We run a crop-spraying service for rice and vegetable growers, and we fly and repair our own machines.
We need a battery-driven multirotor spraying drone that one pilot and one helper can work from a small truck.

1. It carries 10 litres (10 kg) of spray mix and puts all of it out in one flight of ten minutes.
2. It runs at 44.4 V from 22.2 V packs, which our chargers take.
3. If any one motor or its wiring fails with the tank full, it holds height and lands under control.
4. Ready to fly, it stays within a circle of 2 m.
5. For transport it packs down without tools into a lane 1.7 m long and 0.8 m wide, under a cover 1.1 m high.
6. With batteries and an empty tank it weighs no more than 20 kg, so that two people can lift it.
7. On stubble, all spraying gear stays at least 200 mm above the ground.
8. A drop of 100 mm with a full tank leaves nothing bent.
9. A person who walks into the outermost spraying part, pushing with 40 N, does not bend it.
10. It works in its own spray mist and is rinsed with a hose every day. The electronics must stay dry.
11. The tank is filled in place from a 50 mm hose. Batteries are changed without tools.
12. Someone beside the machine can make the rotors dead from outside while the batteries are connected.
13. One damaged arm, leg or spraying part can be replaced by itself, in the field, with hand tools.
14. We need 100 machines a year. The maker is a sheet-metal and machine shop. It can't cut carbon laminate, and it has injection moulds made only for parts about the size of a hand.

## Design

### What ten litres ask of the rotors

I set a budget of 15 kg with batteries and an empty tank. Counted piece by piece in aluminium, the machine comes to about 17.3 kg, an estimate still to be weighed, so I size the lift for 27.3 kg. On eight discs of 457 mm, 268 N takes 2,440 W in theory. With a figure of merit of 0.65 and drives of 80 %, that is 4,680 W. The draw falls as the tank empties, to a mean of about 3.6 kW: 600 Wh in ten minutes. Two 22.2 V packs of 16 Ah in series hold 710 Wh.

A drop of 100 mm sets the landing load. If the legs give about 25 mm, the peak is 2 x 125 / 25 = 10 g, or 670 N on each foot.

### Losing a motor with a full tank

Six single rotors would fit the 2 m circle with 640 mm propellers and hover on about 18 % less power. But when one stops, its opposite must idle too, and a third of the thrust is gone. Folded down from the same hub, those blades would also hang 30 mm from the ground. Eight single rotors with my 720 W motor would need 585 W each in hover, which leaves only 1.15 times the weight at full throttle.

So there are eight arms with two rotors each, turning opposite ways. Each motor gives 0.52 N·m at 4,300 rpm in hover, against 0.6 lasting and 0.92 peak. There is no reducer, and each shaft runs in two ball bearings. Full throttle draws 256 A against 105 A, so thrust is (256/105)^(2/3) = 1.8 times the weight. With one arm dead and its opposite idle, 1.36 remains. The others then work at about 0.69 N·m, above their lasting torque, so the pilot must land at once.

A motor circle of 1.35 m leaves at least 55 mm between neighbouring tips.

### Arms that fold down

The pivots are 191 mm apart and the arms 430 mm long, so the arms can't fold sideways past one another. Folded upward, thrust would try to open the hinge, and a latch 16 mm from the pivot would carry 1.6 kN. I fold them down by 97 degrees. Thrust then presses a pad on the fork against the roof of its bracket. At full throttle that is 60 N x 0.43 m = 26 N·m, or 1.5 to 2.5 kN at the pad. The spring plunger holds only the arm's weight, though ten times that in a hard landing: about 1.4 kN, or 70 MPa of shear in its 5 mm pin.

The arm is 25 x 1 mm aluminium tube. At the socket's mouth it sees 60 N x 379 mm / 435 mm³ = 52 MPa. A hard TPU clip holds the folded arm. The price is handwork: sixteen propellers must be laid along their arms and eight latches pulled.

### A shallow hub to keep the spray out

Two aluminium plates, 1.52 mm above and 1.21 mm below, lie 50 mm apart with the arm brackets and bent walls between them. The lower plate has no open windows and cools the sixteen speed controllers. Foam pads close the brackets. The upper plate has windows to the motor plugs, under a canopy and a foam-sealed lid. With straight edges like the lower plate's, it would leave gaps of up to 15 mm to the round canopy, open from below. So it is cut round, to a radius of 242 mm. The canopy's inside lies at 243.3 mm, and a foam strip on the plate's rim, about half a millimetre too wide for the joint, fills the 1.3 mm between them. How warm the packs and speed controllers get behind it is to be tested. The power board stands on a hatch that comes off from below. The motors themselves are open, so they are bought with coated windings and sealed stainless bearings. Even so, rinsing will shorten their life; if tests show it too short, sealed ones must replace them.

### Legs that spring, and a cradle between them

The legs must spread outside the folded blades, so each foot stands about 270 mm from its upright. With slippery feet, 670 N x 0.27 m on the tube's 153 mm³ gives about 1,180 MPa, which no aluminium takes. I use 16 x 0.9 mm chromium-molybdenum steel, hardened to 38 HRC. It yields at about 1,050 MPa, so on ground without grip the legs keep a bend. At the same load a foot friction of 0.3 brings the stress down to about 760 MPa, but feet that grip let the legs give less, which raises the load. The legs need a thicker wall, which the model below doesn't have yet. As they will then weigh more and give less, wall, peak load, braces and bearers must be worked out together, for both grounds, before the machine can be released.

Tank, tray and pump weigh about 12 kg full. The rear bearer takes 68 % of that, 800 N at 10 g. Its bolt holes lie 128 mm inside the supports: 400 N x 128 mm / 145 mm³ = 353 MPa. That rules out 6061, so this one tube is 7075-T6. The front bearer stays in 6061. The rear bearer lies on saddles; spring pins and clamps hold the other five frame tubes in milled tees.

The tank is rotationally moulded HDPE and holds 10.6 litres to the brim. Its sump stands in a window of the tray and keys it there. Two straps and two yokes hold it.

### Spraying from two swinging booms

Ten litres in ten minutes is 1 L/min. Two 015 tips pass 0.96 L/min at 2 bar and 1.18 at 3, and the bought diaphragm pump gives 2 L/min at 3 bar. Liquid runs from the outlet through a valve, strainer, pump and flow meter, then through a hose inside each boom.

The booms swing on friction joints with stops. Their tubes are sized for 50 N, a quarter more than the brief asks. A 40 N push at the nozzle puts 19.8 N·m on the swivel. The lug beside its bolt hole then sees about 280 MPa, so both knuckles are 7075-T6. The boom bar is clamped by U-bolts, so it has no hole where it crosses the frame.

### Wires past eight hinges

Six phase wires run through each arm. They pass above the pivot pin and hang behind it in a bow of 15 mm radius, which folding takes up. Each arm has its own 40 A fuse, so a short costs one arm only. The packs are in series, so losing either one ends the flight; that is the price of 44.4 V from two packs. They are therefore bought with a protection that in flight cuts off only on a short circuit that lasts longer than an arm's fuse takes to blow. Their joint voltage would hide a weak pack, so a lead from the link between them shows the flight controller each one, and it is set to land before the weaker one is empty. A pack that fails outright still brings it down; the buyer must be asked whether to carry two parallel strings instead.

A latching button on the rear tab breaks the enable line of the signal hub, so that no pulse reaches a speed controller. The same line runs through the receiver of a radio stop on the upper plate. The helper carries its transmitter, whose button is guarded, since in flight it would drop the machine. For the same reason a lost signal leaves the line closed, so he tries the stop before the first flight of the day.

### Making a hundred a year

Sheet pieces are laser-cut or punched and, where needed, bent. Brackets, arm sockets and tees are milled. Only two pieces earn injection moulds, both small: the motor mount half, 1,600 a year, and the arm clip, 800. Front and rear canopy shells are the same shape and come off one forming tool. Saddles, canopy posts and nose blocks are sintered in nylon, with no tooling.

Motors, propellers, controllers, packs, radio stop, pump, valve, nozzles and plunger latches are bought.

### Assembly and field repair

The hub is built first, then the legs with their loose tees and the cradle. The tees are tightened only when the legs are bolted into their sockets. Tank, arms, booms, canopy, batteries and lid follow, and the propellers go on last.

With the lid off, an arm comes free when its latch is drawn, two plugs are pulled, one E-clip removed and its pin pushed out. With the machine held up, a leg whose bolt and key screws are out draws down from its socket and loosened tees. A boom comes off at its wing nut once the hose is pulled from the tee.

### Check against the brief

1. Ten litres in ten minutes: not yet shown. The sum gives about 2.2 bar and 85 % of the battery, but on assumed efficiencies and without the heavier legs, so the draw must be measured.
2. 44.4 V from 22.2 V packs: met, with two in series.
3. Motor or wiring failure: thrust is 1.36 times the weight; control is to be tested, and how long the motors bear 0.69 N·m.
4. 2 m circle: met, 1.82 m over the discs.
5. Packed size: met, about 1.48 x 0.60 x 0.90 m in the 1.7 x 0.8 x 1.1 m allowed. The booms must point straight out while the arms fold, and they set the length.
6. 20 kg: met at the estimated 17.3 kg, though that is over my 15 kg budget. Today's legs weigh 1.2 kg together, so even at double weight they keep it under 20.
7. 200 mm clearance: met, 255 mm under the nozzles.
8. 100 mm drop: missed on slippery ground, where the legs pass their yield and need the thicker wall; on ground that grips, to be worked out and then tested.
9. 40 N push: the calculated stresses hold, with 280 MPa in the lug against about 500 at yield; the friction joint, and the 2 mm of metal between the fixed knuckle's lug and its tube seat, are to be tested.
10. Mist and rinsing: the hub's seals are to be tested, also with a hose aimed up at the canopy's joint, where foam fills the 1.3 mm beside the plate. The motors are unsealed.
11. Batteries: met. Filling: missed with a straight hose. The filler is 78 mm wide, but only 85 mm lies between it and the hub, so a can doesn't fit. A 50 mm hose must slope 40 degrees to enter, and the canopy's edge allows about 20. An elbow spout or a neck that leans forward must be added, then tested. Thumb screws, straps and plugs free the packs.
12. Outside stop: met, by the button while the rotors stand still. Once they turn, the button can't be reached safely, and the helper's radio stop opens the same enable line from where he stands. The pilot has the radio's motor cut besides.
13. Single replacement: met, though the tank must come off before the pump or the boom bar, and the tray must be lifted for the bar.
14. 100 a year within the shop's limits: met, if suppliers mould the tank, form the canopy, sinter the nylon, make the power board and harden the legs.

design.py (build123d, millimetres) builds the pieces and their assembly, and ends with product, the parts list, where each made piece names the folder of its shop programs. Its other words: bodies: what moves as one, the first standing still; joins: how the copies of a body hold; joints: a tree, each at 0 in the pose drawn; stops: copies that meet at the end of a range; cables: drawn only; order: each copy with the way it comes from, and how far; show: about six seconds of the product at work; carries: the load of its use; yearly: how many are made in a year; spec: the ratings, loads, sizes and flows of such a product; drives: what moves each axis; tools: tool points with their payload; balances: it walks, flies, swims or balances; tolerances: datums, sizes and fits that matter, by piece. Part 1 of 4:

FILE: design.py
"""Vandi A1 crop sprayer: eight folding arms, sixteen coaxial rotors, a 10 litre tank and two spray booms."""

import functools
from math import acos, atan2, cos, degrees, hypot, radians, sin, sqrt, tan

from build123d import *


# Screw holes and sheet
CLEAR = {3: 3.4, 4: 4.5, 5: 5.5}
PITCH = {3: 0.5, 4: 0.7, 5: 0.8, 6: 1}
TAPPING_D, TAPPING_PILOT = 2.9, 2.3
LEAD_IN, CLAMP_PLAY = 0.5, 0.05
THIN_SHEET, SHEET, THICK_SHEET = 0.91, 1.21, 1.52  # stock gauges

ARMS = 8
ARM_STEP = 360 / ARMS
ARM_ANGLES = [ARM_STEP * (k + 0.5) for k in range(ARMS)]
HUB_FLOOR, HUB_H, PLATE_T, FLOOR_T = 761, 50, THICK_SHEET, SHEET
HUB_ROOF = HUB_FLOOR + HUB_H
HUB_UNDER, DECK = HUB_FLOOR - FLOOR_T, HUB_ROOF + PLATE_T
PLATE_APOTHEM, PLATE_TIP, DECK_R = 228, 241, 242  # the upper plate is round, to meet the canopy
WALL_APOTHEM, WALL_HALF, WALL_T, WALL_BEND_R, WALL_HOLE_D = 190, 57, THIN_SHEET, 1, 5
WALL_LUG, WALL_SCREW_AT, WALL_COLLAR_H, WALL_RELIEF = (13, 24), (8, 45), 1, (1.5, 2.5)
SPACER_R, SPACER_D, SPACER_THREAD = 98, 7, 8
RIB_HALF, DECK_WINDOW, PACK_WINDOW = 29, (136, 186), (44, 116)
PUMP_PLUG_AT, PUMP_PLUG_THREAD, PUMP_PLUG_FLANGE = (57, 138), 13, (19, 3)
CONTROLLER_Y, DECK_HOLE, DECK_HOLE_AT = 14, (46, 40, 8), 62  # a hole before and one behind the flight controller
HATCH_OPENING, HATCH_LAP, HATCH_EAR, HATCH_T = 76, 6, 16, THIN_SHEET

# Arm root. The arm's own frame has its origin on the pivot and x along the tube
PIVOT_R, PIVOT_Z, PIVOT_D = 250, 780, 8
DIHEDRAL = 7
FOLD = 90 + DIHEDRAL  # down to plumb, into the clips
AXIS_UP = 10  # tube axis over the pivot, so that the leads pass above the pin
BOX_W, BOX_WALL = 40, 4
ROOT_BACK, ROOT_NOSE = -52, 17
ROOT_FLOOR, ROOT_ROOF = HUB_FLOOR - PIVOT_Z, HUB_ROOF - PIVOT_Z
ROOT_SCREW_X, ROOT_SCREW_Y = (-45, -16), 10
ROOT_WINDOW, ROOT_WINDOW_AT, ROOF_WINDOW = (23, 36), (-36, 6), (20, 28)
CHEEK_GAP, CHEEK_H, CHEEK_R, CHEEK_FROM = 33.2, 41, 5, -23  # milled, wider than the widest raw tube
ROOT_PAD_T, ROOT_PAD_OVER, ROOT_PAD_HOLE_D, ROOT_PAD_SLIT, ROOT_LEAD_AT = 5, 0.5, 4.8, 1, (6, 22)
LEAD_BOW_R, LEAD_BOW_RISE = 15, 65  # the motor leads hang in a bow behind the pivot, which the fold takes up
LATCH_X, LATCH_PIN, LATCH_THREAD, LATCH_PITCH, LATCH_NOSE, LATCH_REACH, LATCH_STROKE = -16, 5, 8, 0.75, 3, 3.5, 4
LATCH_HOLE = 5.3  # leaves the pin free while the pad lies on the roof, at the worst scatter of both pieces
FORK_W, FORK_GAP, FORK_WEB_X, FORK_UNDER, FORK_END, FORK_PAD_X = 32.8, 22.8, 5, 6, 22, (7, 24)
FORK_RELIEF = (1.2, 5)  # beside the pad, for the corners that the cutter leaves in the bracket
RAMP_AT, RAMP_R, RAMP_DEPTH, RAMP_SLOPE = 42, (13, 19), 3.6, 30  # the latch pin rides up it as the arm is raised
SLEEVE_D, SLEEVE_END, SEAT_START, LEAD_BORE = 31, 51, 8, 20
LUG_W, LUG_H, LUG_START, LUG_SCREW_UP, LUG_SCREW_X = 11, 23, 31, 19.5, (36, 46)
SLIT, MILL_R = 1.6, 3.3
PIN_PLAY, PIN_END_PLAY, PIN_HEAD_D, PIN_HEAD_T, PIN_GROOVE_D, PIN_GROOVE_W, PIN_END = 0.04, 0.6, 11, 1.5, 6, 0.8, 2
PIN_BORE = 4

# Clip that holds the folded arm
HANGER, HANGER_WALL, HANGER_H, HANGER_X = (14, 30), 2, 20, -27
CLIP_T, CLIP_D, CLIP_MOUTH, CLIP_SCREW_AT, CLIP_DRAFT, CLIP_HOLE_X, CLIP_HOLE_D = 10, 50, 27, (HANGER_X, 6), 1, -14, 4
CLIP_STUD_D, CLIP_BARB, CLIP_CORE, CLIP_CORE_AT, CLIP_FLOOR, CLIP_FLARE = 6, 0.5, (12, 22), -24, 3, 30
CLIP_SLOT, CLIP_SLOT_DRAFT = (9, 3.5), 3  # splits each stud into two barbed prongs
CLIP_BARB_ROOM, CLIP_BARB_LAND, CLIP_NOSE, CLIP_NOSE_ANGLE = 0.2, 0.5, 2.3, 20

# Arm and motor mount. The mount's frame lies on the tube axis, between the motors
TUBE_D, TUBE_WALL, TUBE_LEN, ARM_LEN = 25, 1, 386, 430
TUBE_END = SEAT_START + TUBE_LEN - ARM_LEN
MOUNT_HALF, MOUNT_PAD_D, MOUNT_W, MOUNT_X, MOTOR_PLATE_T = 10, 47, 43, (-87, 30), THICK_SHEET
MOUNT_FLANGE = MOUNT_HALF - MOTOR_PLATE_T
MOUNT_BOLT_X, MOUNT_BOLT_Y, MOUNT_BAND = (-82, -43, 25.5), 17.2, (8, 0.8)
MOUNT_WALL, MOUNT_DRAFT, CLAMP_GAP = 2.3, 3, 0.3
MOUNT_WINDOW_D, LEAD_SLOT_X, LEAD_SLOT_W, MOTOR_PLATE_HOLE_D = 34, (-33, -16), 8, 14
KEY_D, KEY_HOLE_D, ROOT_KEY_X, MOUNT_KEY_X = 3, 3.2, 15, -62  # a set screw and two pegs in the tube keep the motors upright

# Motor of the 4116 class: four M3 on a 25 circle below, a 4 mm pilot and two M3 at 12 above
MOTOR_D, MOTOR_H, MOTOR_BASE_T, MOTOR_PCD, SHAFT_D, PROP_SCREW_AT = 47, 31.5, 6.5, 25, 4, 6
CAN_Z, STATOR_D, STATOR_Z, STATOR_BORE, AIR_GAP = (7.5, 26.5), 41, (8, 24), 13, 0.3
MOTOR_NOTCH_R = 5  # the leads leave the base in the notch that looks toward the hub
BEARING, BEARING_Z = (4, 9, 4), (2, 20)  # 684

# Propeller 18 x 5.5. Stations: radius, leading edge ahead of the centre line, chord, thickness, blade angle
PROP_D, PROP_HUB_D, PROP_HUB_T, PROP_CAP_D = 457, 22, 5, 19
BLADE = [(9, 6.5, 13, 4, 0), (20, 7.5, 16, 4, 10), (36, 12, 30, 3.8, 20), (54, 16, 43, 3.6, 20), (76, 17, 45, 3.2, 16),
         (110, 15.5, 40, 2.7, 12), (150, 12.5, 32, 2.2, 9), (190, 9, 23, 1.7, 7), (215, 6, 16, 1.3, 6), (PROP_D / 2, 3, 10, 1, 6)]
UPPER_POSE = (178, 82, 102, 98, 107, 90, 82, 84)
LOWER_POSE = (121, 84, 100, 102, 88, 87, 87, 80)

# Canopy; heights from the lower edge of its skirt
CANOPY_Z, CANOPY_R, CANOPY_WALL, CANOPY_DRAFT = 812, 245, 1.7, 3
SKIRT_H, LEDGE_H, LEDGE_R, OPENING_R, CANOPY_EDGE, SEAM = 29, 71, 207, 182, 6, 0.5
TAB_H, TAB_TOP, TAB_BOTTOM = 50, 58, 44
POD_Y, POD_HALF, POD_H, POD_BROW, POD_BROW_R, POD_DRAFT = -200, 46, 77, 59, 233, 6
WELL_D, WELL_DEPTH, GPS_LEAD_D = 59, 6, 8
LAMP_ANGLE, LAMP_W, LAMP_FLOOR, LAMP_BACK = 25, 66, 42, 219
DIMPLE_D, DIMPLE_Z, LAMP_BODY_D, ANTENNA_D = 13, -31, 8, 54
TAB_SCREW_ANGLE, TAB_SCREW_Z, SEAM_SCREW_ANGLE, SEAM_SCREW_Z = 7, -33, 3, 13
LID_R, LID_DOME_R, LID_RISE, LID_T, LID_GAP = 204, 184, 16, 1.6, 1
LID_SCREW_R, LID_SCREW_ANGLE, INSERT_D = 194, 22, 6
LID_LAND, LID_SEAL, LID_LIFT, LID_WASHER_D = 8, (4, 2), 1.4, 8  # the washers under the lid leave its foam tape 30 % squeezed
CANOPY_SEAL, CANOPY_SEAL_OVER = (6, 3), 0.6
POST_IN, POST_HALF, POST_H, POST_SCREW_AT, SEAM_LAP_ANGLE, SEAM_LAP_T = 213, 20, 20, (220, 7), 4, 1.5
NOSE_IN, NOSE_HALF, NOSE_H, NOSE_SCREW_AT, NOSE_FOOT, NOSE_GAP_Y = 213, 36, 30, (220, 14), (18, 38, 11), (8, 24)
STOP_D, STOP_STROKE = 18, 2.5

# Legs and frame
LEG_D, LEG_AT, LEG_BEND_R = 16, 148, 32
LEG_WALL = 0.9
SHOULDER_Z, KNEE, FOOT_X, FOOT_Y = 310, (310, 173, 320), 414, 196  # fore and aft they spread so far that blades laid along their arms fold past
FOOT_D, FOOT_LEN, FOOT_STRETCH = 19, 18, 0.5
LEG_SOCKET_D, LEG_SOCKET_H, LEG_FLANGE_D, LEG_FLANGE_T, LEG_SCREW_R, LEG_SEAT, LEG_BOLT_DOWN = 20, 34, 36, 5, 14, 30, 22
LEG_SEAT_D = LEG_D + 0.2  # takes the leg as quenched and painted
BRACE_WALL, FRAME_WALL = 1, 1.5  # bolts pass through the thicker tubes
BRACE_Z, RAIL_Z, CRADLE_Z = 353, 391, 411
BOOM_Y, BEARER_Y, BEARER_HALF = -26, 70, 160
TEE_D, TEE_H, TEE_NECK, TEE_END, TEE_SEAT = 21, 18, 12, 28, 10
TEE_LUG, TEE_SCREW_AT, TEE_TAIL, TEE_TAIL_SCREW_X = (13, 33), (20, 13), 17, -13
TEE_KEY_X, TEE_PIN_X = 0, 20  # a set screw in a hole of the leg gives each tee its height; a spring pin through both jaws holds the tube against pull and turn
TEE_PIN_D, TEE_PIN_LEN, TEE_PIN_WALL, TEE_PIN_SLOT = 3, 20, 0.6, 0.3  # ISO 8752, as fitted
SADDLE_W, SADDLE_WRAP = 16, 3
U_BOLT_D, U_BOLT_LEG, U_BOLT_THREAD = 4, 35, 12

# Tank and cradle; the tank's heights from its floor
TRAY_T, TRAY_HALF, TRAY_LEN, TRAY_FLANGE, TRAY_BEND_R, TRAY_BOLT_X = SHEET, 74.5, 320, 34, 1.6, 20
TRAY_Z = CRADLE_Z + LEG_D / 2
SUMP, SUMP_Y, SUMP_DEPTH, SUMP_DRAFT = (52, 56), -84, 16, 10  # it stands in the tray's window and keys the tank
SUMP_WINDOW, SUMP_TRIM = (54, 58, 13), 1.4
TRAY_WINDOWS = [((0, -34), (52, 26)), ((-10, 39), (32, 40)), ((0, 136), (52, 30))]  # middle and size
HOLD_DOWN_Y = 52  # between the pump and the rear bearer
PAD, PAD_X = (18, 300, 4), 40
TANK_Z = TRAY_Z + TRAY_T + PAD[2]
TANK_W, TANK_L, TANK_CORNER, TANK_WALL, TANK_HEEL = 142, 370, 40, 3, 16  # 10.6 litres to the brim
TANK_SHOULDER, TANK_H, TANK_TAPER, TANK_TOP_EDGE = 178, 230, 9, 8
STRAP_UP, STRAP_W, STRAP_T, GROOVE_W, GROOVE_DEPTH = 58, 18, 1.5, 20, 1.5
TANK_STEP_UP = 148
TICK_FIRST, TICK_STEP, TICKS, TICK_DEPTH = 86.5, 20.7, 6, 0.4  # 4 to 9 litres
FILLER_Y, FILLER_D, CAP_D, CAP_H, CAP_THREAD, CAP_PITCH, NECK_FLANGE_T, NECK_H = -120, 84, 105, 27, 96, 6, 3, 21
OUTLET_UP, OUTLET_THREAD, OUTLET_FLANGE_D, OUTLET_SEAL_T, OUTLET_BOSS = 28, 16, 28, 1.5, 13
SUCTION = 10  # push-in hose 10 x 7
PICKUP, PICKUP_THREAD, PICKUP_Z, PICKUP_FOOT, PICKUP_FOOT_Y = 8, 12, (-14, -21, -28), (14, 15), -90  # hose 8 x 5.5 on a barb, under a cap nut
G14_D, G14_PITCH = 13.2, 1.337  # pipe thread G1/4
VALVE_OUT, VALVE_PLUG_DOWN = 26, 18
YOKE_Y, YOKE_T, YOKE_H, YOKE_UNDER, YOKE_TIP = 128, 12, 165, 11, 5
YOKE_IN, YOKE_NOTCH, YOKE_OUT = TANK_W / 2 + 1.5, 83, 86
YOKE_BOLT_UP, YOKE_SCREW_X = 28, 60
TIE_UP, TIE, TIE_BAND = 140, (7.2, 22.5), (1, 3.6)  # holds the pump's leads on the rear yoke

# Booms
BOOM_D, BOOM_LEN, BOOM_DROP, BOOM_BEND_R = 14, 495, 76, 30
BOOM_WALL, BOOM_BAR_WALL = 1.5, 2  # for a knock of 50 N on a nozzle
BOOM_BEND_X, BOOM_SWEEP, BOOM_STUB, BOOM_SWING = 186, 30, 50, 45
BOOM_POSE = (9, 1)
KNUCKLE_D, KNUCKLE_SHOULDER, KNUCKLE_SEAT, KNUCKLE_END, KNUCKLE_LUG, KNUCKLE_BOLT_X = 19, 10, 12, 32, 7, 24
FRICTION_D, FRICTION_T, NOZZLE_IN, NOZZLE_DROP = 18, 1.2, 6, 54
SWIVEL_TAB_T, DISC_SPRING, DISC_SPRING_FREE, DISC_SPRING_FITTED = SHEET, (15, 5.2, 0.7), 1.25, 0.95
BOOM_SEAT, BOOM_KEY_X = (32, 52), 40
HOSE_HOLE_X, HOSE_HOLE_D, HOSE_HOLE_ANGLE, HOSE_BORE_X = 30, 8, 40, 26  # the hose enters through the solid knuckle, so the tube stays whole

# Pump, strainer and electrics
PUMP_AT, PUMP_FEET, PUMP_DROP, PUMP_HEAD_X = (38, 12), (22, 24), 30, 38
METER_AT, HOSE_TEE_AT, FITTING_SCREW_Y, FITTING_DROP = (10, 100), (-12, 0), 11, 22
STRAINER_X, STRAINER_OUT, STRAINER_PORT_DOWN, STRAINER_PORT_UP = 76, 21, 31, 32
BOARD_APOTHEM, BOARD_T, BOARD_POST_H, BOARD_POST_R, BOARD_PLUG_R = 72, 2, 10, 63, 58
BOARD_PLUS, BOARD_MINUS, BOARD_PUMP, BOARD_AVIONICS, BOARD_SIGNAL = (-10, -40), (10, -40), (16, 30), (-16, 30), (0, 12)
XT60_PITCH, XT60_HOLE, FUSE_AT, FUSE_PEG_D = 7.2, 4.5, (54, 13), 2.4
TERMINAL, TERMINAL_THREAD_DEPTH, TERMINAL_PINS, TERMINAL_PITCH, TERMINAL_PIN, TERMINAL_HOLE = (13, 10), 8, 5, 2.54, 1.12, 1.5
LUG_RING, LUG_NECK, LUG_BARREL, LUG_RISE, LUG_WASHER, BOOT = (13, 6.4, 2), 11, (8, 13), 45, (14, 6.4, 1.5), (17, 9)
ESC, ESC_R, ESC_Y, MR30, MR30_X = (55, 25, 9), 148, 14, (11.5, 5.2), 20
BATTERY, BATTERY_X, BATTERY_STRAP_Y = (80, 195, 68), 72, 52
BATTERY_PAD, BATTERY_PAD_X = (12, 180, 5), 30
MAIN_PLUG_AT, MAIN_PLUG, MAIN_PLUG_PITCH, MAIN_PLUG_SCREW_X, MAIN_PLUG_UP, MAIN_PLUG_DOWN = (60, -146), (38, 17), 19, 23.5, 11.5, 16
CONTROLLER, CONTROLLER_PAD = (48, 72, 18), (42, 64, 3)
SIGNAL_HUB_AT, POWER_MODULE_AT, RECEIVER_AT, STOP_RECEIVER_AT = (0, -104), (0, 128), (148, 61), (-61, 148)

ON_FLOOR = (Align.CENTER, Align.CENTER, Align.MIN)
HANGING = (Align.CENTER, Align.CENTER, Align.MAX)


def polar(r, angle):
    return r * cos(radians(angle)), r * sin(radians(angle))


def both(x, y):
    return [(x, -y), (x, y)]


def corners(x, y):
    return both(-x, y) + both(x, y)


def turn(point, angle):
    return tuple(Vector(point).rotate(Axis.Z, angle))[:2]


def facing(point, way):
    """A place whose z axis points that way."""
    return Plane(point, z_dir=way).location


def rod(start, way, d, length, mode=Mode.ADD):
    """A round feature of the piece being built, from a point along a direction."""
    add(Solid.make_cylinder(d / 2, length, Plane(start, z_dir=way)), mode=mode)


def bore(start, way, d, length):
    rod(start, way, d, length, Mode.SUBTRACT)


def lead_in(start, way, d):
    """The chamfer at the mouth of a bore."""
    add(Solid.make_cone(d / 2 + LEAD_IN, d / 2, LEAD_IN, Plane(start, z_dir=way)), mode=Mode.SUBTRACT)


def nut_prism(af, z0, z1):
    return Solid.extrude(Face(Wire.make_polygon([(*polar(af / 2 / cos(radians(30)), 60 * k), z0) for k in range(6)])), (0, 0, z1 - z0))


def tapped(start, way, d, depth):
    """A blind tapped hole: the thread, and the tap drill's run beyond it."""
    bore(start, way, d, depth)
    bore(start, way, d - PITCH[d], depth + 4 * PITCH[d])


def turned(*points):
    """A half section (radius, z), to revolve about z."""
    with BuildSketch(Plane.XZ) as half:
        Polygon(*points, align=None)
    return half.sketch


def at_height(part, z):
    return [e for e in part.edges() if abs(e.bounding_box().min.Z - z) < 1e-3 and abs(e.bounding_box().max.Z - z) < 1e-3]


# ---------------------------------------------------------------- canopy

def skirt_r(z, inset=0.0):
    return CANOPY_R - inset - z * tan(radians(CANOPY_DRAFT))


def skirt_point(angle, z, inset=0.0):
    """A point of the skirt, and the way out of it."""
    return Vector(*polar(skirt_r(z, inset), angle), z), Vector(*polar(cos(radians(CANOPY_DRAFT)), angle), sin(radians(CANOPY_DRAFT)))


def dome_section(brow, top_r, top, bottom, inset):
    """Half section of a drafted skirt, a cone and a flat top."""
    with BuildSketch(Plane.XZ) as half:
        Polygon((-20, bottom - 20), (skirt_r(bottom - 20), bottom - 20), (skirt_r(brow), brow), (top_r, top), (-20, top), align=None)
        fillet([v for v in half.vertices() if v.X > 0 and v.Y > 0], CANOPY_EDGE)
        if inset:
            offset(amount=-inset)
        with Locations((0, bottom)):
            Rectangle(2 * CANOPY_R, 2 * CANOPY_R, align=Align.MIN, mode=Mode.INTERSECT)
    return half.sketch


def pod_plan(grow=0.0):
    """Outline of the nose pod at the height of the ledge."""
    with BuildSketch() as plan:
        with Locations((0, POD_Y - 50)):
            SlotCenterToCenter(100, 2 * (POD_HALF + grow), rotation=90)
    return plan.sketch


@functools.cache
def canopy_body(inset, bottom):
    """The canopy as a solid: its outside, or with the wall as inset its inside, which is the forming tool."""
    lean = tan(radians(POD_DRAFT))
    with BuildPart() as pod:
        extrude(Pos(0, 0, SKIRT_H - 9) * pod_plan((LEDGE_H - SKIRT_H + 9) * lean - inset), POD_H - SKIRT_H + 9 - inset, taper=POD_DRAFT)
        fillet(pod.faces().sort_by(Axis.Z)[-1].edges(), 4 - inset)
        revolve(dome_section(POD_BROW, POD_BROW_R, POD_H + 3, bottom, inset), Axis.Z, mode=Mode.INTERSECT)
    with BuildPart() as lamp:
        with BuildSketch(Plane.XY.offset(LAMP_FLOOR - inset)):
            with Locations((0, -LAMP_BACK - 30)):
                RectangleRounded(LAMP_W + 2 * inset - 4, 60 + 2 * inset, 7 + inset)
        extrude(amount=40, taper=-10)
        fillet(lamp.faces().sort_by(Axis.Z)[0].edges(), 2 + inset)
    with BuildPart() as body:
        revolve(dome_section(SKIRT_H, LEDGE_R, LEDGE_H, bottom, inset), Axis.Z)
        add(pod.part)
        for side in (-1, 1):
            before = body.edges()
            add(lamp.part.rotate(Axis.Z, side * LAMP_ANGLE), mode=Mode.SUBTRACT)
            cone = max((f for f in body.faces() if f.geom_type == GeomType.CONE and SKIRT_H < f.center().Z < LEDGE_H), key=lambda f: f.area)
            rim = [e for w in cone.inner_wires() for e in w.edges() if e not in before and e.center().X * side > 0]
            fillet(rim, 2.6 - inset)
        floor = POD_H - WELL_DEPTH - inset
        with Locations((0, POD_Y, floor)):
            Cone(WELL_D / 2 - 2 + inset * 0.8, WELL_D / 2 + 1 + inset * 0.8, 2 * WELL_DEPTH, align=ON_FLOOR, mode=Mode.SUBTRACT)
        fillet([e for e in at_height(body.part, POD_H - inset) if e.geom_type == GeomType.CIRCLE and e.radius < WELL_D * 0.6 and e.radius > 20], 2.6 - inset)
    return body.part


def tab_outline():
    """What is kept of the skirt below its lower edge, seen from the front."""
    return [(-TAB_BOTTOM, -TAB_H), (TAB_BOTTOM, -TAB_H), (TAB_TOP, 0), (-TAB_TOP, 0)]


CANOPY_SCREWS = [(-90 + s * TAB_SCREW_ANGLE, TAB_SCREW_Z) for s in (-1, 1)] + [(-90 + s * (90 - SEAM_SCREW_ANGLE), SEAM_SCREW_Z) for s in (-1, 1)]
LID_SCREWS = [polar(LID_SCREW_R, a + s * LID_SCREW_ANGLE) for a in (-90, 90) for s in (-1, 1)]


def opening_plan():
    """The battery opening, round the pods."""
    with BuildSketch() as plan:
        Circle(OPENING_R)
        add([pod_plan(6).rotate(Axis.Z, a) for a in (0, 180)], mode=Mode.SUBTRACT)
        fillet(plan.vertices().filter_by(lambda v: abs(v.Y) > OPENING_R / 2 and abs(v.X) > 20), 8)
    return plan.sketch


def make_canopy_shell():
    """Half of the canopy ring, with its pod, lamp recesses and tab. Front and rear come off one tool."""
    with BuildPart() as keep:
        with Locations((0, -SEAM, 0)):
            Box(600, 300, 100, align=(Align.CENTER, Align.MAX, Align.MIN))
        with BuildSketch(Plane.XZ.offset(200)):
            Polygon(*tab_outline(), align=None)
        extrude(amount=100)
    with BuildPart() as shell:
        add(canopy_body(0, -TAB_H - 5))
        add(canopy_body(CANOPY_WALL, -TAB_H - 10), mode=Mode.SUBTRACT)
        add(keep.part, mode=Mode.INTERSECT)
        extrude(opening_plan(), 100, mode=Mode.SUBTRACT)
        for angle, z in CANOPY_SCREWS:
            point, out = skirt_point(angle, z)
            bore(point + out, -out, CLEAR[3], 5)
        point, out = skirt_point(-90, DIMPLE_Z)
        bore(point + out, -out, DIMPLE_D, 5)
        for x, y in LID_SCREWS[:2]:
            bore((x, y, LEDGE_H - 5), (0, 0, 1), INSERT_D, 10)
        bore((0, POD_Y, LEDGE_H - 10), (0, 0, 1), GPS_LEAD_D, 20)  # antenna lead at the rear, plugged in front
    return shell.part


def lid_section(lift, rim):
    """Half section of the solid under the lid's dome, raised by lift."""
    with BuildSketch(Plane.XZ) as half:
        with BuildLine():
            edge = ThreePointArc((-LID_DOME_R, lift), (0, LID_RISE + lift), (LID_DOME_R, lift))
            Polyline(edge @ 1, (rim, lift), (rim, -20), (-LID_DOME_R, -20), edge @ 0)
        make_face()
        Rectangle(2 * rim, 100, align=(Align.MIN, Align.CENTER), mode=Mode.INTERSECT)
    return half.sketch


def lid_plan():
    with BuildSketch() as plan:
        Circle(LID_R)
        add([pod_plan(LID_GAP).rotate(Axis.Z, a) for a in (0, 180)], mode=Mode.SUBTRACT)
    return plan.sketch


def lid_body(lift, rim):
    """The solid under the lid's dome, raised by lift. Round each pod it is flat, for the seal"""
    land = pod_plan(LID_LAND - lift * tan(radians(22.5)))
    with BuildPart() as body:
        revolve(lid_section(lift, rim), Axis.Z)
        for angle in (0, 180):
            extrude(Pos(0, 0, lift) * land.rotate(Axis.Z, angle), LID_RISE, taper=-45, mode=Mode.SUBTRACT)
    return body.part


def make_lid():
    with BuildPart() as lid:
        add(lid_body(LID_T, LID_R + 5))
        add(lid_body(0, LID_R + 10), mode=Mode.SUBTRACT)
        extrude(lid_plan(), 30, both=True, mode=Mode.INTERSECT)
        with Locations(*LID_SCREWS):
            Hole(CLEAR[5] / 2)
    return lid.part


def make_lid_seal():
    """Foam tape under the lid, which is z = 0, inside the screws and round the pods; drawn unsqueezed"""
    wide, thick = LID_SEAL
    with BuildPart() as seal:
        for r, beside, mode in ((LID_DOME_R + wide, LID_GAP + 0.5, Mode.ADD), (LID_DOME_R, LID_GAP + 0.5 + wide, Mode.SUBTRACT)):
            with BuildSketch():
                Circle(r)
                add([pod_plan(beside).rotate(Axis.Z, a) for a in (0, 180)], mode=Mode.SUBTRACT)
            extrude(amount=-thick, mode=mode)
    return seal.part


def make_canopy_seal():
    """Foam tape on the upper plate's rim, which is z = 0, from post to post round the front; drawn unsqueezed"""
    wide, thick = CANOPY_SEAL
    r = skirt_r(DECK - CANOPY_Z + thick, CANOPY_WALL) + CANOPY_SEAL_OVER
    with BuildPart() as seal:
        with BuildSketch():
            Circle(r)
            Circle(r - wide, mode=Mode.SUBTRACT)
            with Locations((0, -POST_HALF)):
                Rectangle(2 * CANOPY_R, CANOPY_R, align=(Align.CENTER, Align.MAX), mode=Mode.INTERSECT)
        extrude(amount=thick)
    return seal.part


# ---------------------------------------------------------------- tank

@functools.cache
def tank_body(inset):
    """The tank as a solid: its outside, or with the wall as inset the room for the liquid."""
    def plan(z, step=0.0):
        shrink = inset + step
        return Plane.XY.offset(z) * RectangleRounded(TANK_W - 2 * shrink, TANK_L - 2 * shrink, TANK_CORNER - shrink, mode=Mode.PRIVATE)

    low, high = STRAP_UP - GROOVE_W / 2, STRAP_UP + GROOVE_W / 2
    levels = [(inset, 0), (low - 4, 0), (low, GROOVE_DEPTH), (high, GROOVE_DEPTH), (high + 4, 0),
              (TANK_STEP_UP - 3, 0), (TANK_STEP_UP, 0.5), (TANK_STEP_UP + 3, 0), (TANK_SHOULDER, 0)]
    levels.append((TANK_H - inset, (TANK_H - inset - TANK_SHOULDER) * tan(radians(TANK_TAPER))))
    with BuildSketch():
        plans = [plan(z, step) for z, step in levels]
    with BuildPart() as body:
        for (z0, step0), (z1, step1), start in zip(levels, levels[1:], plans):
            extrude(start, z1 - z0, taper=degrees(atan2(step1 - step0, z1 - z0)))
        fillet(at_height(body.part, inset), TANK_HEEL - inset)
        fillet(at_height(body.part, TANK_H - inset), TANK_TOP_EDGE - inset)
        with BuildSketch(Plane.XY.offset(inset)):
            with Locations((0, SUMP_Y)):
                RectangleRounded(*(size - 2 * inset * (1 - tan(radians(SUMP_DRAFT / 2))) for size in SUMP), 12 - inset)
        extrude(amount=-SUMP_DEPTH, taper=SUMP_DRAFT)
        fillet(at_height(body.part, inset - SUMP_DEPTH), 5 - inset)
        fillet([e for e in at_height(body.part, inset) if (e.center() - Vector(0, SUMP_Y, inset)).length < max(SUMP) * 0.7], 2 + inset)
    return body.part


def tank_ticks():
    """Level marks on the front, a litre apart; the long ones stand for 5, 7 and 9 litres."""
    with BuildPart() as ticks:
        for k in range(TICKS):
            with Locations((0, -TANK_L / 2, TICK_FIRST + k * TICK_STEP)):
                Box(16 if k % 2 else 8, 8, 1.5)
        add(Pos(0, TICK_DEPTH, 0) * tank_body(0), mode=Mode.SUBTRACT)
    return ticks.part


def make_tank():
    with BuildPart() as tank:
        add(tank_body(0))
        add(tank_body(TANK_WALL), mode=Mode.SUBTRACT)
        add(tank_ticks(), mode=Mode.SUBTRACT)
        bore((0, FILLER_Y, TANK_H - 10), (0, 0, 1), FILLER_D, 20)
        bore((0, -TANK_L / 2 - 5, OUTLET_UP), (0, 1, 0), OUTLET_THREAD + 0.5, 15)
    return tank.part


# ---------------------------------------------------------------- propeller

def blade_section(radius, lead, chord, thickness, angle, hand):
    """A cambered aerofoil across the blade, which lies along x."""
    camber = 0.04 * chord * min(angle / 6, 1)
    shape = [(1, 0.12), (0.7, 0.62), (0.35, 1), (0.1, 0.75), (0, 0)]
    points = [(s, t * thickness / 2) for s, t in shape] + [(s, -t * thickness / 2) for s, t in shape[-2::-1]]
    points = [Vector(radius, lead - s * chord, t + 4 * camber * s * (1 - s)).rotate(Axis.X, angle) for s, t in points]
    points = [Vector(p.X, hand * p.Y, p.Z) for p in points]
    return Wire([Edge.make_spline(points, parameters=list(range(len(points)))), Edge.make_line(points[-1], points[0])])


def make_propeller(hand):
    """hand 1 lifts when it turns anticlockwise, seen from above."""
    blade = Solid.make_loft([blade_section(*station, hand) for station in BLADE])
    with BuildPart() as propeller:
        Cylinder(PROP_HUB_D / 2, PROP_HUB_T)
        add([blade, blade.rotate(Axis.Z, 180)])
        Hole(SHAFT_D / 2 + 0.03)
        with Locations((-PROP_SCREW_AT, 0), (PROP_SCREW_AT, 0)):
            Hole(1.6)
    return propeller.part


# ---------------------------------------------------------------- hub

GAP_ANGLES = [ARM_STEP * k for k in range(ARMS)]
DIAGONALS = GAP_ANGLES[1::2]
ROOT_SCREWS = [p for x in ROOT_SCREW_X for p in both(x, ROOT_SCREW_Y)]
LEG_SCREWS = [polar(LEG_SCREW_R, a) for a in (90, 180, 270)]
SPACERS = [polar(SPACER_R, a) for a in DIAGONALS]
BOARD_POSTS = [polar(BOARD_POST_R, a) for a in DIAGONALS]
LEG_POINTS = [turn((hypot(LEG_AT, LEG_AT) + x, y), a) for a in DIAGONALS for x, y in LEG_SCREWS]
NOSE_POINTS = [turn(p, a) for a in (-90, 90) for p in both(*NOSE_SCREW_AT)]
POST_POINTS = [turn(p, a) for a in (0, 180) for p in both(*POST_SCREW_AT)]
MAIN_PLUG_POINTS = [(s * MAIN_PLUG_AT[0] + dx, MAIN_PLUG_AT[1]) for s in (-1, 1) for dx in (-MAIN_PLUG_SCREW_X, MAIN_PLUG_SCREW_X)]
WALL_POINTS = [turn((WALL_APOTHEM + x, y), a) for a in GAP_ANGLES for x, y in both(*WALL_SCREW_AT)]
DECK_HOLES = [(0, CONTROLLER_Y + s * DECK_HOLE_AT) for s in (-1, 1)]
TERMINALS = [BOARD_PLUS, BOARD_MINUS]
FUSE_SIDES = [1 if cos(radians(a)) > 0 else -1 for a in ARM_ANGLES]  # no fuse stands in front, where the main leads come in
FUSES = [turn((FUSE_AT[0], side * FUSE_AT[1]), a) for a, side in zip(ARM_ANGLES, FUSE_SIDES)]


def at_roots(points):
    return [turn((PIVOT_R + x, y), a) for a in ARM_ANGLES for x, y in points]


def octagon(apothem):
    with BuildSketch() as plan:
        RegularPolygon(apothem, ARMS, major_radius=False, rotation=ARM_STEP / 2)
        fillet(plan.vertices(), 8)
    return plan.sketch


def hub_plan(apothem=PLATE_APOTHEM, r=PLATE_TIP):
    """A hub plate's outline, with the screws of roots, walls and spacers that both plates share."""
    with BuildSketch() as plan:
        RegularPolygon(apothem, ARMS, major_radius=False, rotation=ARM_STEP / 2)
        Circle(r, mode=Mode.INTERSECT)
        with Locations(*at_roots(ROOT_SCREWS), *WALL_POINTS, *SPACERS):
            Circle(CLEAR[3] / 2, mode=Mode.SUBTRACT)
    return plan.sketch


def make_lower_plate():
    """Shut against the spray; in the rotors' wash it cools the speed controllers."""
    with BuildPart() as plate:
        with BuildSketch():
            add(hub_plan())
            with Locations(*at_roots(both(*CLIP_SCREW_AT)), *LEG_POINTS, *NOSE_POINTS):
                Circle(CLEAR[3] / 2, mode=Mode.SUBTRACT)
            with Locations(PUMP_PLUG_AT):
                Circle(PUMP_PLUG_THREAD / 2 + 0.15, mode=Mode.SUBTRACT)
            add(octagon(HATCH_OPENING), mode=Mode.SUBTRACT)
        extrude(amount=FLOOR_T)
    return plate.part


def make_hatch():
    """Carries the power board, and comes down with it when the two terminal bolts and the four screws in the spacers are out"""
    with BuildPart() as hatch:
        with BuildSketch():
            add(octagon(HATCH_OPENING + HATCH_LAP))
            for angle in DIAGONALS[:2]:
                SlotCenterToCenter(2 * SPACER_R, HATCH_EAR, rotation=angle)
            with Locations(*SPACERS, *BOARD_POSTS):
                Circle(CLEAR[3] / 2, mode=Mode.SUBTRACT)
        extrude(amount=HATCH_T)
    return hatch.part


def make_upper_plate():
    """Under the canopy. Through the windows between the arms a finger reaches the motor plugs, through the front hole a key the terminal bolts."""
    half = lambda apothem: apothem * tan(radians(ARM_STEP / 2)) - RIB_HALF / cos(radians(ARM_STEP / 2))
    with BuildSketch() as window:
        Polygon(*both(DECK_WINDOW[0], half(DECK_WINDOW[0]))[::-1], *both(DECK_WINDOW[1], half(DECK_WINDOW[1])), align=None)
        fillet(window.vertices(), 8)
    with BuildPart() as plate:
        with BuildSketch():
            add(hub_plan(CANOPY_R, DECK_R))  # the circle lies wholly inside the octagon
            with PolarLocations(0, ARMS):
                add(window.sketch, mode=Mode.SUBTRACT)
            with Locations(*POST_POINTS, *MAIN_PLUG_POINTS):
                Circle(CLEAR[3] / 2, mode=Mode.SUBTRACT)
            with Locations(*DECK_HOLES):
                RectangleRounded(*DECK_HOLE, mode=Mode.SUBTRACT)
            for side in (-1, 1):
                with Locations((side * MAIN_PLUG_AT[0], MAIN_PLUG_AT[1])):
                    RectangleRounded(MAIN_PLUG[0] + 0.6, MAIN_PLUG[1] + 0.6, 1, mode=Mode.SUBTRACT)
                with Locations((side * BATTERY_X, 0)):
                    RectangleRounded(*PACK_WINDOW, 8, mode=Mode.SUBTRACT)
                    with Locations(*corners((BATTERY[0] + STRAP_T) / 2, BATTERY_STRAP_Y)):
                        SlotOverall(STRAP_W + 4, STRAP_T + 0.5, rotation=90, mode=Mode.SUBTRACT)
        extrude(amount=PLATE_T)
    return plate.part


WALL_HOLE_UP = CANOPY_Z + DIMPLE_Z - HUB_FLOOR


def make_hub_wall():
    """The shear web between two arms; its inner face is x = 0. Four lugs with tapped collars are screwed to the plates"""
    between = 2 * (WALL_HALF - WALL_LUG[1])
    with BuildPart() as wall:
        for inset, mode in ((0, Mode.ADD), (WALL_T, Mode.SUBTRACT)):
            with BuildSketch(Plane.XZ) as section:
                with Locations((inset, inset)):
                    Rectangle(WALL_LUG[0], HUB_H - 2 * inset, align=Align.MIN)
                fillet(section.vertices().group_by(Axis.X)[0], WALL_BEND_R + WALL_T - inset)
            extrude(amount=WALL_HALF, both=True, mode=mode)
        Box(2 * WALL_LUG[0], between, HUB_H, align=ON_FLOOR, mode=Mode.SUBTRACT)
        with BuildSketch(Plane.YZ):
            with Locations((0, HUB_H / 2)):
                Rectangle(between, HUB_H)
                with Locations(*corners((between - WALL_RELIEF[0]) / 2, (HUB_H - WALL_RELIEF[1]) / 2)):
                    Rectangle(*WALL_RELIEF, mode=Mode.SUBTRACT)
        extrude(amount=WALL_T)
        bore((0, 0, WALL_HOLE_UP), (1, 0, 0), WALL_HOLE_D, WALL_T)
        for x, y in both(*WALL_SCREW_AT):
            for z, inward in ((0, 1), (HUB_H, -1)):
                rod((x, y, z), (0, 0, inward), 3 + WALL_T, WALL_T + WALL_COLLAR_H)
                bore((x, y, z), (0, 0, inward), 3, WALL_T + WALL_COLLAR_H)
    return wall.part


def make_root_pad():
    """Foam that shuts the back of a root bracket, seen along the arm. The motor plugs are pushed through its slit"""
    with BuildPart() as pad:
        with BuildSketch():
            with Locations((0, (ROOT_FLOOR + ROOT_ROOF) / 2)):
                Rectangle(BOX_W + 2 * ROOT_PAD_OVER, HUB_H + 2 * ROOT_PAD_OVER)
            with Locations((0, ROOT_LEAD_AT[1])):
                Rectangle(2 * ROOT_LEAD_AT[0], ROOT_PAD_SLIT, mode=Mode.SUBTRACT)
                with GridLocations(2 * ROOT_LEAD_AT[0], 1, 2, 1):
                    Circle(ROOT_PAD_HOLE_D / 2, mode=Mode.SUBTRACT)
        extrude(amount=ROOT_PAD_T)
    return pad.part


def make_hub_spacer():
    with BuildPart() as spacer:
        Cylinder(SPACER_D / 2, HUB_H, align=ON_FLOOR)
        chamfer(spacer.edges().filter_by(GeomType.CIRCLE), 0.3)
        tapped((0, 0, 0), (0, 0, 1), 3, SPACER_THREAD)
        tapped((0, 0, HUB_H), (0, 0, -1), 3, SPACER_THREAD)
    return spacer.part


def skirt_block(inner, half, z0, z1):
    """A block that fills the room between a chord and the inside of the skirt, on the +x side."""
    with BuildPart() as block:
        revolve(turned((0, z0), (skirt_r(z0, CANOPY_WALL), z0), (skirt_r(z1, CANOPY_WALL), z1), (0, z1)), Axis.Z)
        with Locations((inner, 0, 0)):
            Box(50, 2 * half, 200, align=(Align.MIN, Align.CENTER, Align.CENTER), mode=Mode.INTERSECT)
    return block.part


def make_canopy_post():
    """Stands on the deck and takes a screw of each shell; its lap, bedded in silicone, shuts their seam from behind"""
    foot = DECK - CANOPY_Z
    with BuildSketch(Plane.XZ.rotated((0, 0, -SEAM_LAP_ANGLE / 2))) as lap:
        for inset, mode in ((CANOPY_WALL, Mode.ADD), (CANOPY_WALL + SEAM_LAP_T, Mode.SUBTRACT)):
            add(Plane.XZ.to_local_coords(dome_section(SKIRT_H, LEDGE_R, LEDGE_H, POST_H - 2, inset)), mode=mode)
        Rectangle(2 * OPENING_R, 4 * LEDGE_H, mode=Mode.SUBTRACT)
    with BuildPart() as post:
        revolve(lap.sketch, Axis.Z, SEAM_LAP_ANGLE)
        add(skirt_block(POST_IN, POST_HALF, foot, POST_H))
        with Locations((POST_IN, 0, POST_H)):
            Box(32, 50, 16, mode=Mode.SUBTRACT)
        for side in (-1, 1):
            point, out = skirt_point(side * SEAM_SCREW_ANGLE, SEAM_SCREW_Z)
            bore(point, -out, TAPPING_PILOT, 12)
        for x, y in both(*POST_SCREW_AT):
            bore((x, y, foot), (0, 0, 1), TAPPING_PILOT, POST_H)
    return post.part


def make_nose_block():
    """Stands on the lower plate behind the tab and holds the status lamp or the stop switch"""
    foot = HUB_FLOOR - CANOPY_Z
    with BuildPart() as block:
        add(skirt_block(NOSE_IN + NOSE_FOOT[0], NOSE_HALF, foot, foot + NOSE_H))
        with Locations(*[(x, y, foot + NOSE_FOOT[2] / 2) for x, y in both(CANOPY_R, sum(NOSE_GAP_Y) / 2)]):
            Box(40, NOSE_GAP_Y[1] - NOSE_GAP_Y[0], NOSE_H, align=ON_FLOOR, mode=Mode.SUBTRACT)
        with Locations((NOSE_IN, 0, foot)):
            Box(*NOSE_FOOT, align=(Align.MIN, Align.CENTER, Align.MIN))
        for side in (-1, 1):
            point, out = skirt_point(side * TAB_SCREW_ANGLE, TAB_SCREW_Z)
            bore(point, -out, TAPPING_PILOT, 20)
        point, out = skirt_point(0, DIMPLE_Z)
        bore(point, -out, LAMP_BODY_D + 0.2, 20)
        for x, y in both(*NOSE_SCREW_AT):
            bore((x, y, foot), (0, 0, 1), TAPPING_PILOT, NOSE_H)
    return block.part


def make_board():
    """The power distribution board, bare"""
    with BuildPart() as board:
        with BuildSketch():
            RegularPolygon(BOARD_APOTHEM, ARMS, major_radius=False, rotation=ARM_STEP / 2)
            with Locations(*BOARD_POSTS):
                Circle(1.6, mode=Mode.SUBTRACT)
            with Locations(*[turn(p, a) for a in ARM_ANGLES for p in both(BOARD_PLUG_R, XT60_PITCH / 2)]):
                Circle(XT60_HOLE / 2, mode=Mode.SUBTRACT)
            with Locations(*FUSES):
                Circle(FUSE_PEG_D / 2, mode=Mode.SUBTRACT)
            with Locations(*TERMINALS):
                with GridLocations(TERMINAL_PITCH, TERMINAL_PITCH, TERMINAL_PINS, TERMINAL_PINS):
                    Circle(TERMINAL_HOLE / 2, mode=Mode.SUBTRACT)
        extrude(amount=BOARD_T)
    return board.part


# ---------------------------------------------------------------- arm root

LATCH_AT = polar(LATCH_X, DIHEDRAL)  # the latch in the bracket's frame: x and z
CLIP_Z = ROOT_FLOOR - FLOOR_T - HANGER_H - CLIP_T
PIN_GROOVE_Z = BOX_W + PIN_END_PLAY


def bracket_profile():
    """The floor ends where the folded fork meets it; the roof reaches out over the fork's pad."""
    with BuildSketch() as profile:
        Polygon((ROOT_BACK, ROOT_FLOOR), (-FORK_UNDER, ROOT_FLOOR), (-FORK_UNDER, -11), (9, -9), (ROOT_NOSE, 6), (ROOT_NOSE, ROOT_ROOF), (ROOT_BACK, ROOT_ROOF), align=None)
        fillet(profile.vertices().filter_by(lambda v: abs(v.Y) < 12), MILL_R)
    return profile.sketch


def cheek_pockets():
    """What is milled between the cheeks, seen from the nose: a deep pocket, and one that runs out below where the floor ends."""
    pockets = []
    for x, z, high in ((CHEEK_FROM, (ROOT_FLOOR + ROOT_ROOF) / 2, CHEEK_H), (-FORK_UNDER, ROOT_FLOOR / 2, CHEEK_H / 2)):
        with BuildSketch(Plane.YZ.offset(x)) as pocket:
            with Locations((0, z)):
                RectangleRounded(CHEEK_GAP, high, CHEEK_R)
        pockets.append((pocket.sketch, x))
    return pockets


def roof_window():
    """Between the screws, where the deck covers it."""
    with BuildSketch(Plane.XY.offset(ROOT_ROOF)) as window:
        with Locations((sum(ROOT_SCREW_X) / 2, 0)):
            RectangleRounded(*ROOF_WINDOW, 6)
    return window.sketch


def make_root_bracket():
    with BuildPart() as bracket:
        extrude(Plane.XZ * bracket_profile(), BOX_W / 2, both=True)
        with Locations((0, 0, (ROOT_FLOOR + ROOT_ROOF) / 2)):
            Box(200, BOX_W - 2 * BOX_WALL, HUB_H - 2 * BOX_WALL, mode=Mode.SUBTRACT)
        for pocket, x in cheek_pockets():
            extrude(pocket, ROOT_NOSE - x, mode=Mode.SUBTRACT)
        extrude(roof_window(), -BOX_WALL, mode=Mode.SUBTRACT)
        with BuildSketch(Plane.XZ):
            with Locations(ROOT_WINDOW_AT):
                RectangleRounded(*ROOT_WINDOW, 6)
            Circle(PIVOT_D / 2)
            with Locations(LATCH_AT):
                Circle(LATCH_THREAD / 2)
        extrude(amount=BOX_W, both=True, mode=Mode.SUBTRACT)
        for x, y in ROOT_SCREWS + both(*CLIP_SCREW_AT):
            bore((x, y, ROOT_FLOOR), (0, 0, 1), 3, BOX_WALL)
        for x, y in ROOT_SCREWS:
            bore((x, y, ROOT_ROOF), (0, 0, -1), 3, BOX_WALL)
    return bracket.part


PAD_MIDDLE = sum(FORK_PAD_X) / 2


def pad_height(x):
    return (ROOT_ROOF - BOX_WALL - x * sin(radians(DIHEDRAL))) / cos(radians(DIHEDRAL))


def socket_profile():
    """The socket from the side. Its pad lies flat against the bracket's roof and carries the thrust; the lobe under its tail carries the ramp."""
    pad = [(x, pad_height(x)) for x in FORK_PAD_X]
    top, lobe, neck = AXIS_UP + LUG_H, polar(-RAMP_R[1], RAMP_AT), (-FORK_UNDER / tan(radians(RAMP_AT)), -FORK_UNDER)
    with BuildSketch() as profile:
        with BuildLine():
            tail = CenterArc((LATCH_X, 0), FORK_UNDER, 135, 80)
            Polyline(tail @ 1, lobe, neck, (SLEEVE_END, -FORK_UNDER), (SLEEVE_END, top), (LUG_START, top), pad[1], pad[0], tail @ 0)
        make_face()
        fillet([profile.vertices().sort_by_distance((*corner, 0))[0] for corner in (pad[1], neck)], MILL_R)
    return profile.sketch


def ramp_cut():
    """What a 120 degree cutter takes off a face at z = 0, its tip running in along the lobe's edge."""
    wide = (RAMP_DEPTH + 1) / tan(radians(RAMP_SLOPE))
    with BuildPart() as cut:
        with BuildSketch(Plane.YZ.offset(-RAMP_R[0])):
            Polygon((0, -RAMP_DEPTH), (wide, 1), (-wide, 1), align=None)
        extrude(amount=-RAMP_R[1])
        with Locations((-RAMP_R[0], 0, -RAMP_DEPTH)):
            Cone(0, wide, RAMP_DEPTH + 1, align=ON_FLOOR)
    return cut.part


def lugged(d, width, low, high):
    """A sleeve's section with a clamping lug, upright."""
    with BuildSketch() as section:
        Circle(d / 2)
        with Locations((0, (low + high) / 2)):
            Rectangle(width, high - low)
        fillet(section.vertices().filter_by(lambda v: abs(abs(v.X) - width / 2) < 1e-3 and abs(hypot(v.X, v.Y) - d / 2) < 1e-3), MILL_R)
    return section.sketch


def sleeve_section():
    return Pos(0, AXIS_UP) * lugged(SLEEVE_D, LUG_W, 0, LUG_H)


def make_arm_socket():
    with BuildPart() as socket:
        with Locations((FORK_END, 0, 0)):
            Box(60, FORK_W, 80, align=(Align.MAX, Align.CENTER, Align.CENTER))
        extrude(Plane.YZ.offset(FORK_END) * sleeve_section(), SLEEVE_END - FORK_END)
        extrude(Plane.XZ * socket_profile(), FORK_W, both=True, mode=Mode.INTERSECT)
        with Locations((FORK_WEB_X, 0, 0)):
            Box(60, FORK_GAP, 80, align=(Align.MAX, Align.CENTER, Align.CENTER), mode=Mode.SUBTRACT)
        for side in (-1, 1):
            face = Plane((0, side * FORK_W / 2, 0), x_dir=(1, 0, 0), z_dir=(0, side, 0))
            add(face * Rot(0, 0, -side * RAMP_AT) * ramp_cut(), mode=Mode.SUBTRACT)
            with Locations(Rot(0, DIHEDRAL, 0) * Pos(0, side * FORK_W / 2, ROOT_ROOF - BOX_WALL)):
                Box(2 * SLEEVE_END, 2 * FORK_RELIEF[0], 2 * FORK_RELIEF[1], mode=Mode.SUBTRACT)
        bore((SEAT_START, 0, AXIS_UP), (1, 0, 0), TUBE_D + CLAMP_PLAY, SLEEVE_END)
        lead_in((SLEEVE_END, 0, AXIS_UP), (-1, 0, 0), TUBE_D + CLAMP_PLAY)
        bore((ROOT_KEY_X, 0, AXIS_UP), (0, 1, 0), KEY_D, FORK_W)
        bore((0, 0, AXIS_UP), (1, 0, 0), LEAD_BORE, SLEEVE_END)
        with Locations((0, 0, AXIS_UP)):
            Box(2 * SLEEVE_END, SLIT, LUG_H, align=ON_FLOOR, mode=Mode.SUBTRACT)
        bore((0, -FORK_W, 0), (0, 1, 0), PIVOT_D, 2 * FORK_W)
        bore((LATCH_X, -FORK_W, 0), (0, 1, 0), LATCH_HOLE, 2 * FORK_W)
        for x in LUG_SCREW_X:
            bore((x, 0, AXIS_UP + LUG_SCREW_UP), (0, 1, 0), CLEAR[3], LUG_W)
            bore((x, 0, AXIS_UP + LUG_SCREW_UP), (0, -1, 0), 3, LUG_W)
    return socket.part


def make_pivot_pin():
    """Head under z = 0; a groove for an E-clip DIN 6799 size 6 beyond the bracket."""
    r, groove, end = (PIVOT_D - PIN_PLAY) / 2, PIN_GROOVE_D / 2, PIN_GROOVE_Z + PIN_GROOVE_W + PIN_END
    with BuildPart() as pin:
        revolve(turned((0, -PIN_HEAD_T), (PIN_HEAD_D / 2, -PIN_HEAD_T), (PIN_HEAD_D / 2, 0), (r, 0), (r, PIN_GROOVE_Z), (groove, PIN_GROOVE_Z),
                       (groove, PIN_GROOVE_Z + PIN_GROOVE_W), (r, PIN_GROOVE_Z + PIN_GROOVE_W), (r, end - 0.5), (r - 0.5, end), (0, end)), Axis.Z)
        Hole(PIN_BORE / 2)
    return pin.part


def make_clip_hanger():
    """A short length of box tube, open toward the arm. Its screws go in through the holes that then take the clip's studs."""
    with BuildPart() as hanger:
        Box(*HANGER, HANGER_H, align=ON_FLOOR)
        with Locations((0, 0, HANGER_H / 2)):
            Box(HANGER[0], HANGER[1] - 2 * HANGER_WALL, HANGER_H - 2 * HANGER_WALL, mode=Mode.SUBTRACT)
        with Locations(*both(0, CLIP_SCREW_AT[1])):
            Hole(CLEAR[3] / 2)
            Cylinder(CLIP_STUD_D / 2, HANGER_WALL, align=ON_FLOOR, mode=Mode.SUBTRACT)
    return hanger.part

def clip_slots():
    """Through the clip's floor and both studs, so that the prongs give way as their barbs pass the hanger"""
    with BuildPart() as slots:
        with BuildSketch():
            with Locations(*both(*CLIP_SCREW_AT)):
                Rectangle(*CLIP_SLOT)
        extrude(amount=CLIP_T + HANGER_WALL + CLIP_BARB_ROOM + CLIP_BARB_LAND + CLIP_NOSE, taper=CLIP_SLOT_DRAFT)
    return slots.part


def make_arm_clip():
    """TPU of 74 Shore D: the folded arm's sleeve spreads each jaw by 2 and needs about 73 N to come out, 1.5 times what the arm's weight asks. In the bracket's frame."""
    throat = (sqrt(SLEEVE_D ** 2 - CLIP_MOUTH ** 2) / 2 + 1, CLIP_MOUTH / 2)
    mouth = [(0, CLIP_MOUTH / 2), throat, tuple(a + b for a, b in zip(throat, polar(CLIP_D / 2, CLIP_FLARE)))]
    with BuildPart() as button:
        with Locations((0, 0, CLIP_T)):
            Cylinder(CLIP_STUD_D / 2, HANGER_WALL + CLIP_BARB_ROOM, align=ON_FLOOR)
        with BuildSketch(Plane.XY.offset(CLIP_T + HANGER_WALL + CLIP_BARB_ROOM)):
            SlotOverall(CLIP_STUD_D + 2 * CLIP_BARB, CLIP_STUD_D, rotation=90)
        extrude(amount=CLIP_BARB_LAND)
        extrude(button.faces().sort_by(Axis.Z)[-1], amount=CLIP_NOSE, taper=CLIP_NOSE_ANGLE)
    with BuildPart() as clip:
        with BuildSketch(Plane.XY.offset(CLIP_T)) as plan:
            with Locations((AXIS_UP, 0)):
                Circle(CLIP_D / 2)
            with Locations((HANGER_X - HANGER[0] / 2, 0)):
                RectangleRounded(36, HANGER[1], 2, align=(Align.MIN, Align.CENTER))
            with Locations((AXIS_UP, 0)):
                Circle(SLEEVE_D / 2, mode=Mode.SUBTRACT)
                Polygon(*[(x, -y) for x, y in mouth], *mouth[::-1], align=None, mode=Mode.SUBTRACT)
            fillet(plan.vertices().group_by(Axis.X)[-1], 1.5)
        extrude(amount=-CLIP_T, taper=CLIP_DRAFT)
        with BuildSketch():
            with Locations((CLIP_CORE_AT, 0)):
                RectangleRounded(*CLIP_CORE, 3)
        extrude(amount=CLIP_T - CLIP_FLOOR, taper=CLIP_DRAFT, mode=Mode.SUBTRACT)
        with Locations((CLIP_HOLE_X, 0)):
            Hole(CLIP_HOLE_D / 2)
        with Locations(*both(*CLIP_SCREW_AT)):
            add(button.part)
        add(clip_slots(), mode=Mode.SUBTRACT)
    return clip.part


def straight_tube(d, wall, length, holes=(), keys=()):
    """A tube along x, centred, with upright cross holes for M4 and level ones for the tees' pins."""
    with BuildPart() as tube:
        rod((-length / 2, 0, 0), (1, 0, 0), d, length)
        bore((-length / 2, 0, 0), (1, 0, 0), d - 2 * wall, length)
        for x in holes:
            bore((x, 0, -d), (0, 0, 1), CLEAR[4], 2 * d)
        for x in keys:
            bore((x, -d, 0), (0, 1, 0), KEY_HOLE_D, 2 * d)
    return tube.part


TUBE_MIDDLE = SEAT_START + TUBE_LEN / 2
TUBE_KEYS = [(ROOT_KEY_X - TUBE_MIDDLE, (0, 1, 0)), (ARM_LEN + MOUNT_KEY_X - TUBE_MIDDLE, (0, 0, 1))]


def make_arm_tube():
    with BuildPart() as tube:
        add(straight_tube(TUBE_D, TUBE_WALL, TUBE_LEN))
        for x, across in TUBE_KEYS:
            bore(Vector(x, 0, 0) - Vector(across) * TUBE_D, across, KEY_HOLE_D, 2 * TUBE_D)
    return tube.part


# ---------------------------------------------------------------- motor mount

MOTOR_SCREWS = [polar(MOTOR_PCD / 2, a) for a in DIAGONALS]
MOUNT_BOLTS = [p for x in MOUNT_BOLT_X for p in both(x, MOUNT_BOLT_Y)]


def mount_plan():
    with BuildSketch() as plan:
        with Locations((sum(MOUNT_X) / 2, 0)):
            RectangleRounded(MOUNT_X[1] - MOUNT_X[0], MOUNT_W, 4.5)
    return plan.sketch


def half_round(*points):
    """A section (x, radius), swept through half a turn above the parting."""
    with BuildPart() as half:
        with BuildSketch():
            Polygon((points[0][0], 0), *points, (points[-1][0], 0), align=None)
        revolve(axis=Axis.X, revolution_arc=180)
    return half.part


def mount_body():
    """Half of the mount as a solid: the flange, the motor's pad, and the sleeve with a band at each pair of bolts."""
    r, (wide, proud) = TUBE_D / 2 + MOUNT_WALL, MOUNT_BAND
    bands = [(x + dx, r + dr) for x in MOUNT_BOLT_X[:2] for dx, dr in ((-wide / 2, 0), (proud - wide / 2, proud), (wide / 2 - proud, proud), (wide / 2, 0))]
    with BuildPart() as sleeve:
        add(half_round((MOUNT_X[0] - 1, r), *bands, (TUBE_END + 2, r), (2 - MOUNT_PAD_D / 2, MOUNT_FLANGE - 0.5)))
        extrude(mount_plan(), 2 * r, taper=MOUNT_DRAFT, mode=Mode.INTERSECT)
    with BuildPart() as body:
        extrude(mount_plan(), MOUNT_FLANGE, taper=MOUNT_DRAFT)
        Cone(MOUNT_PAD_D / 2, MOUNT_PAD_D / 2 - MOUNT_FLANGE * tan(radians(MOUNT_DRAFT)), MOUNT_FLANGE, align=ON_FLOOR)
        add(sleeve.part)
    return body.part
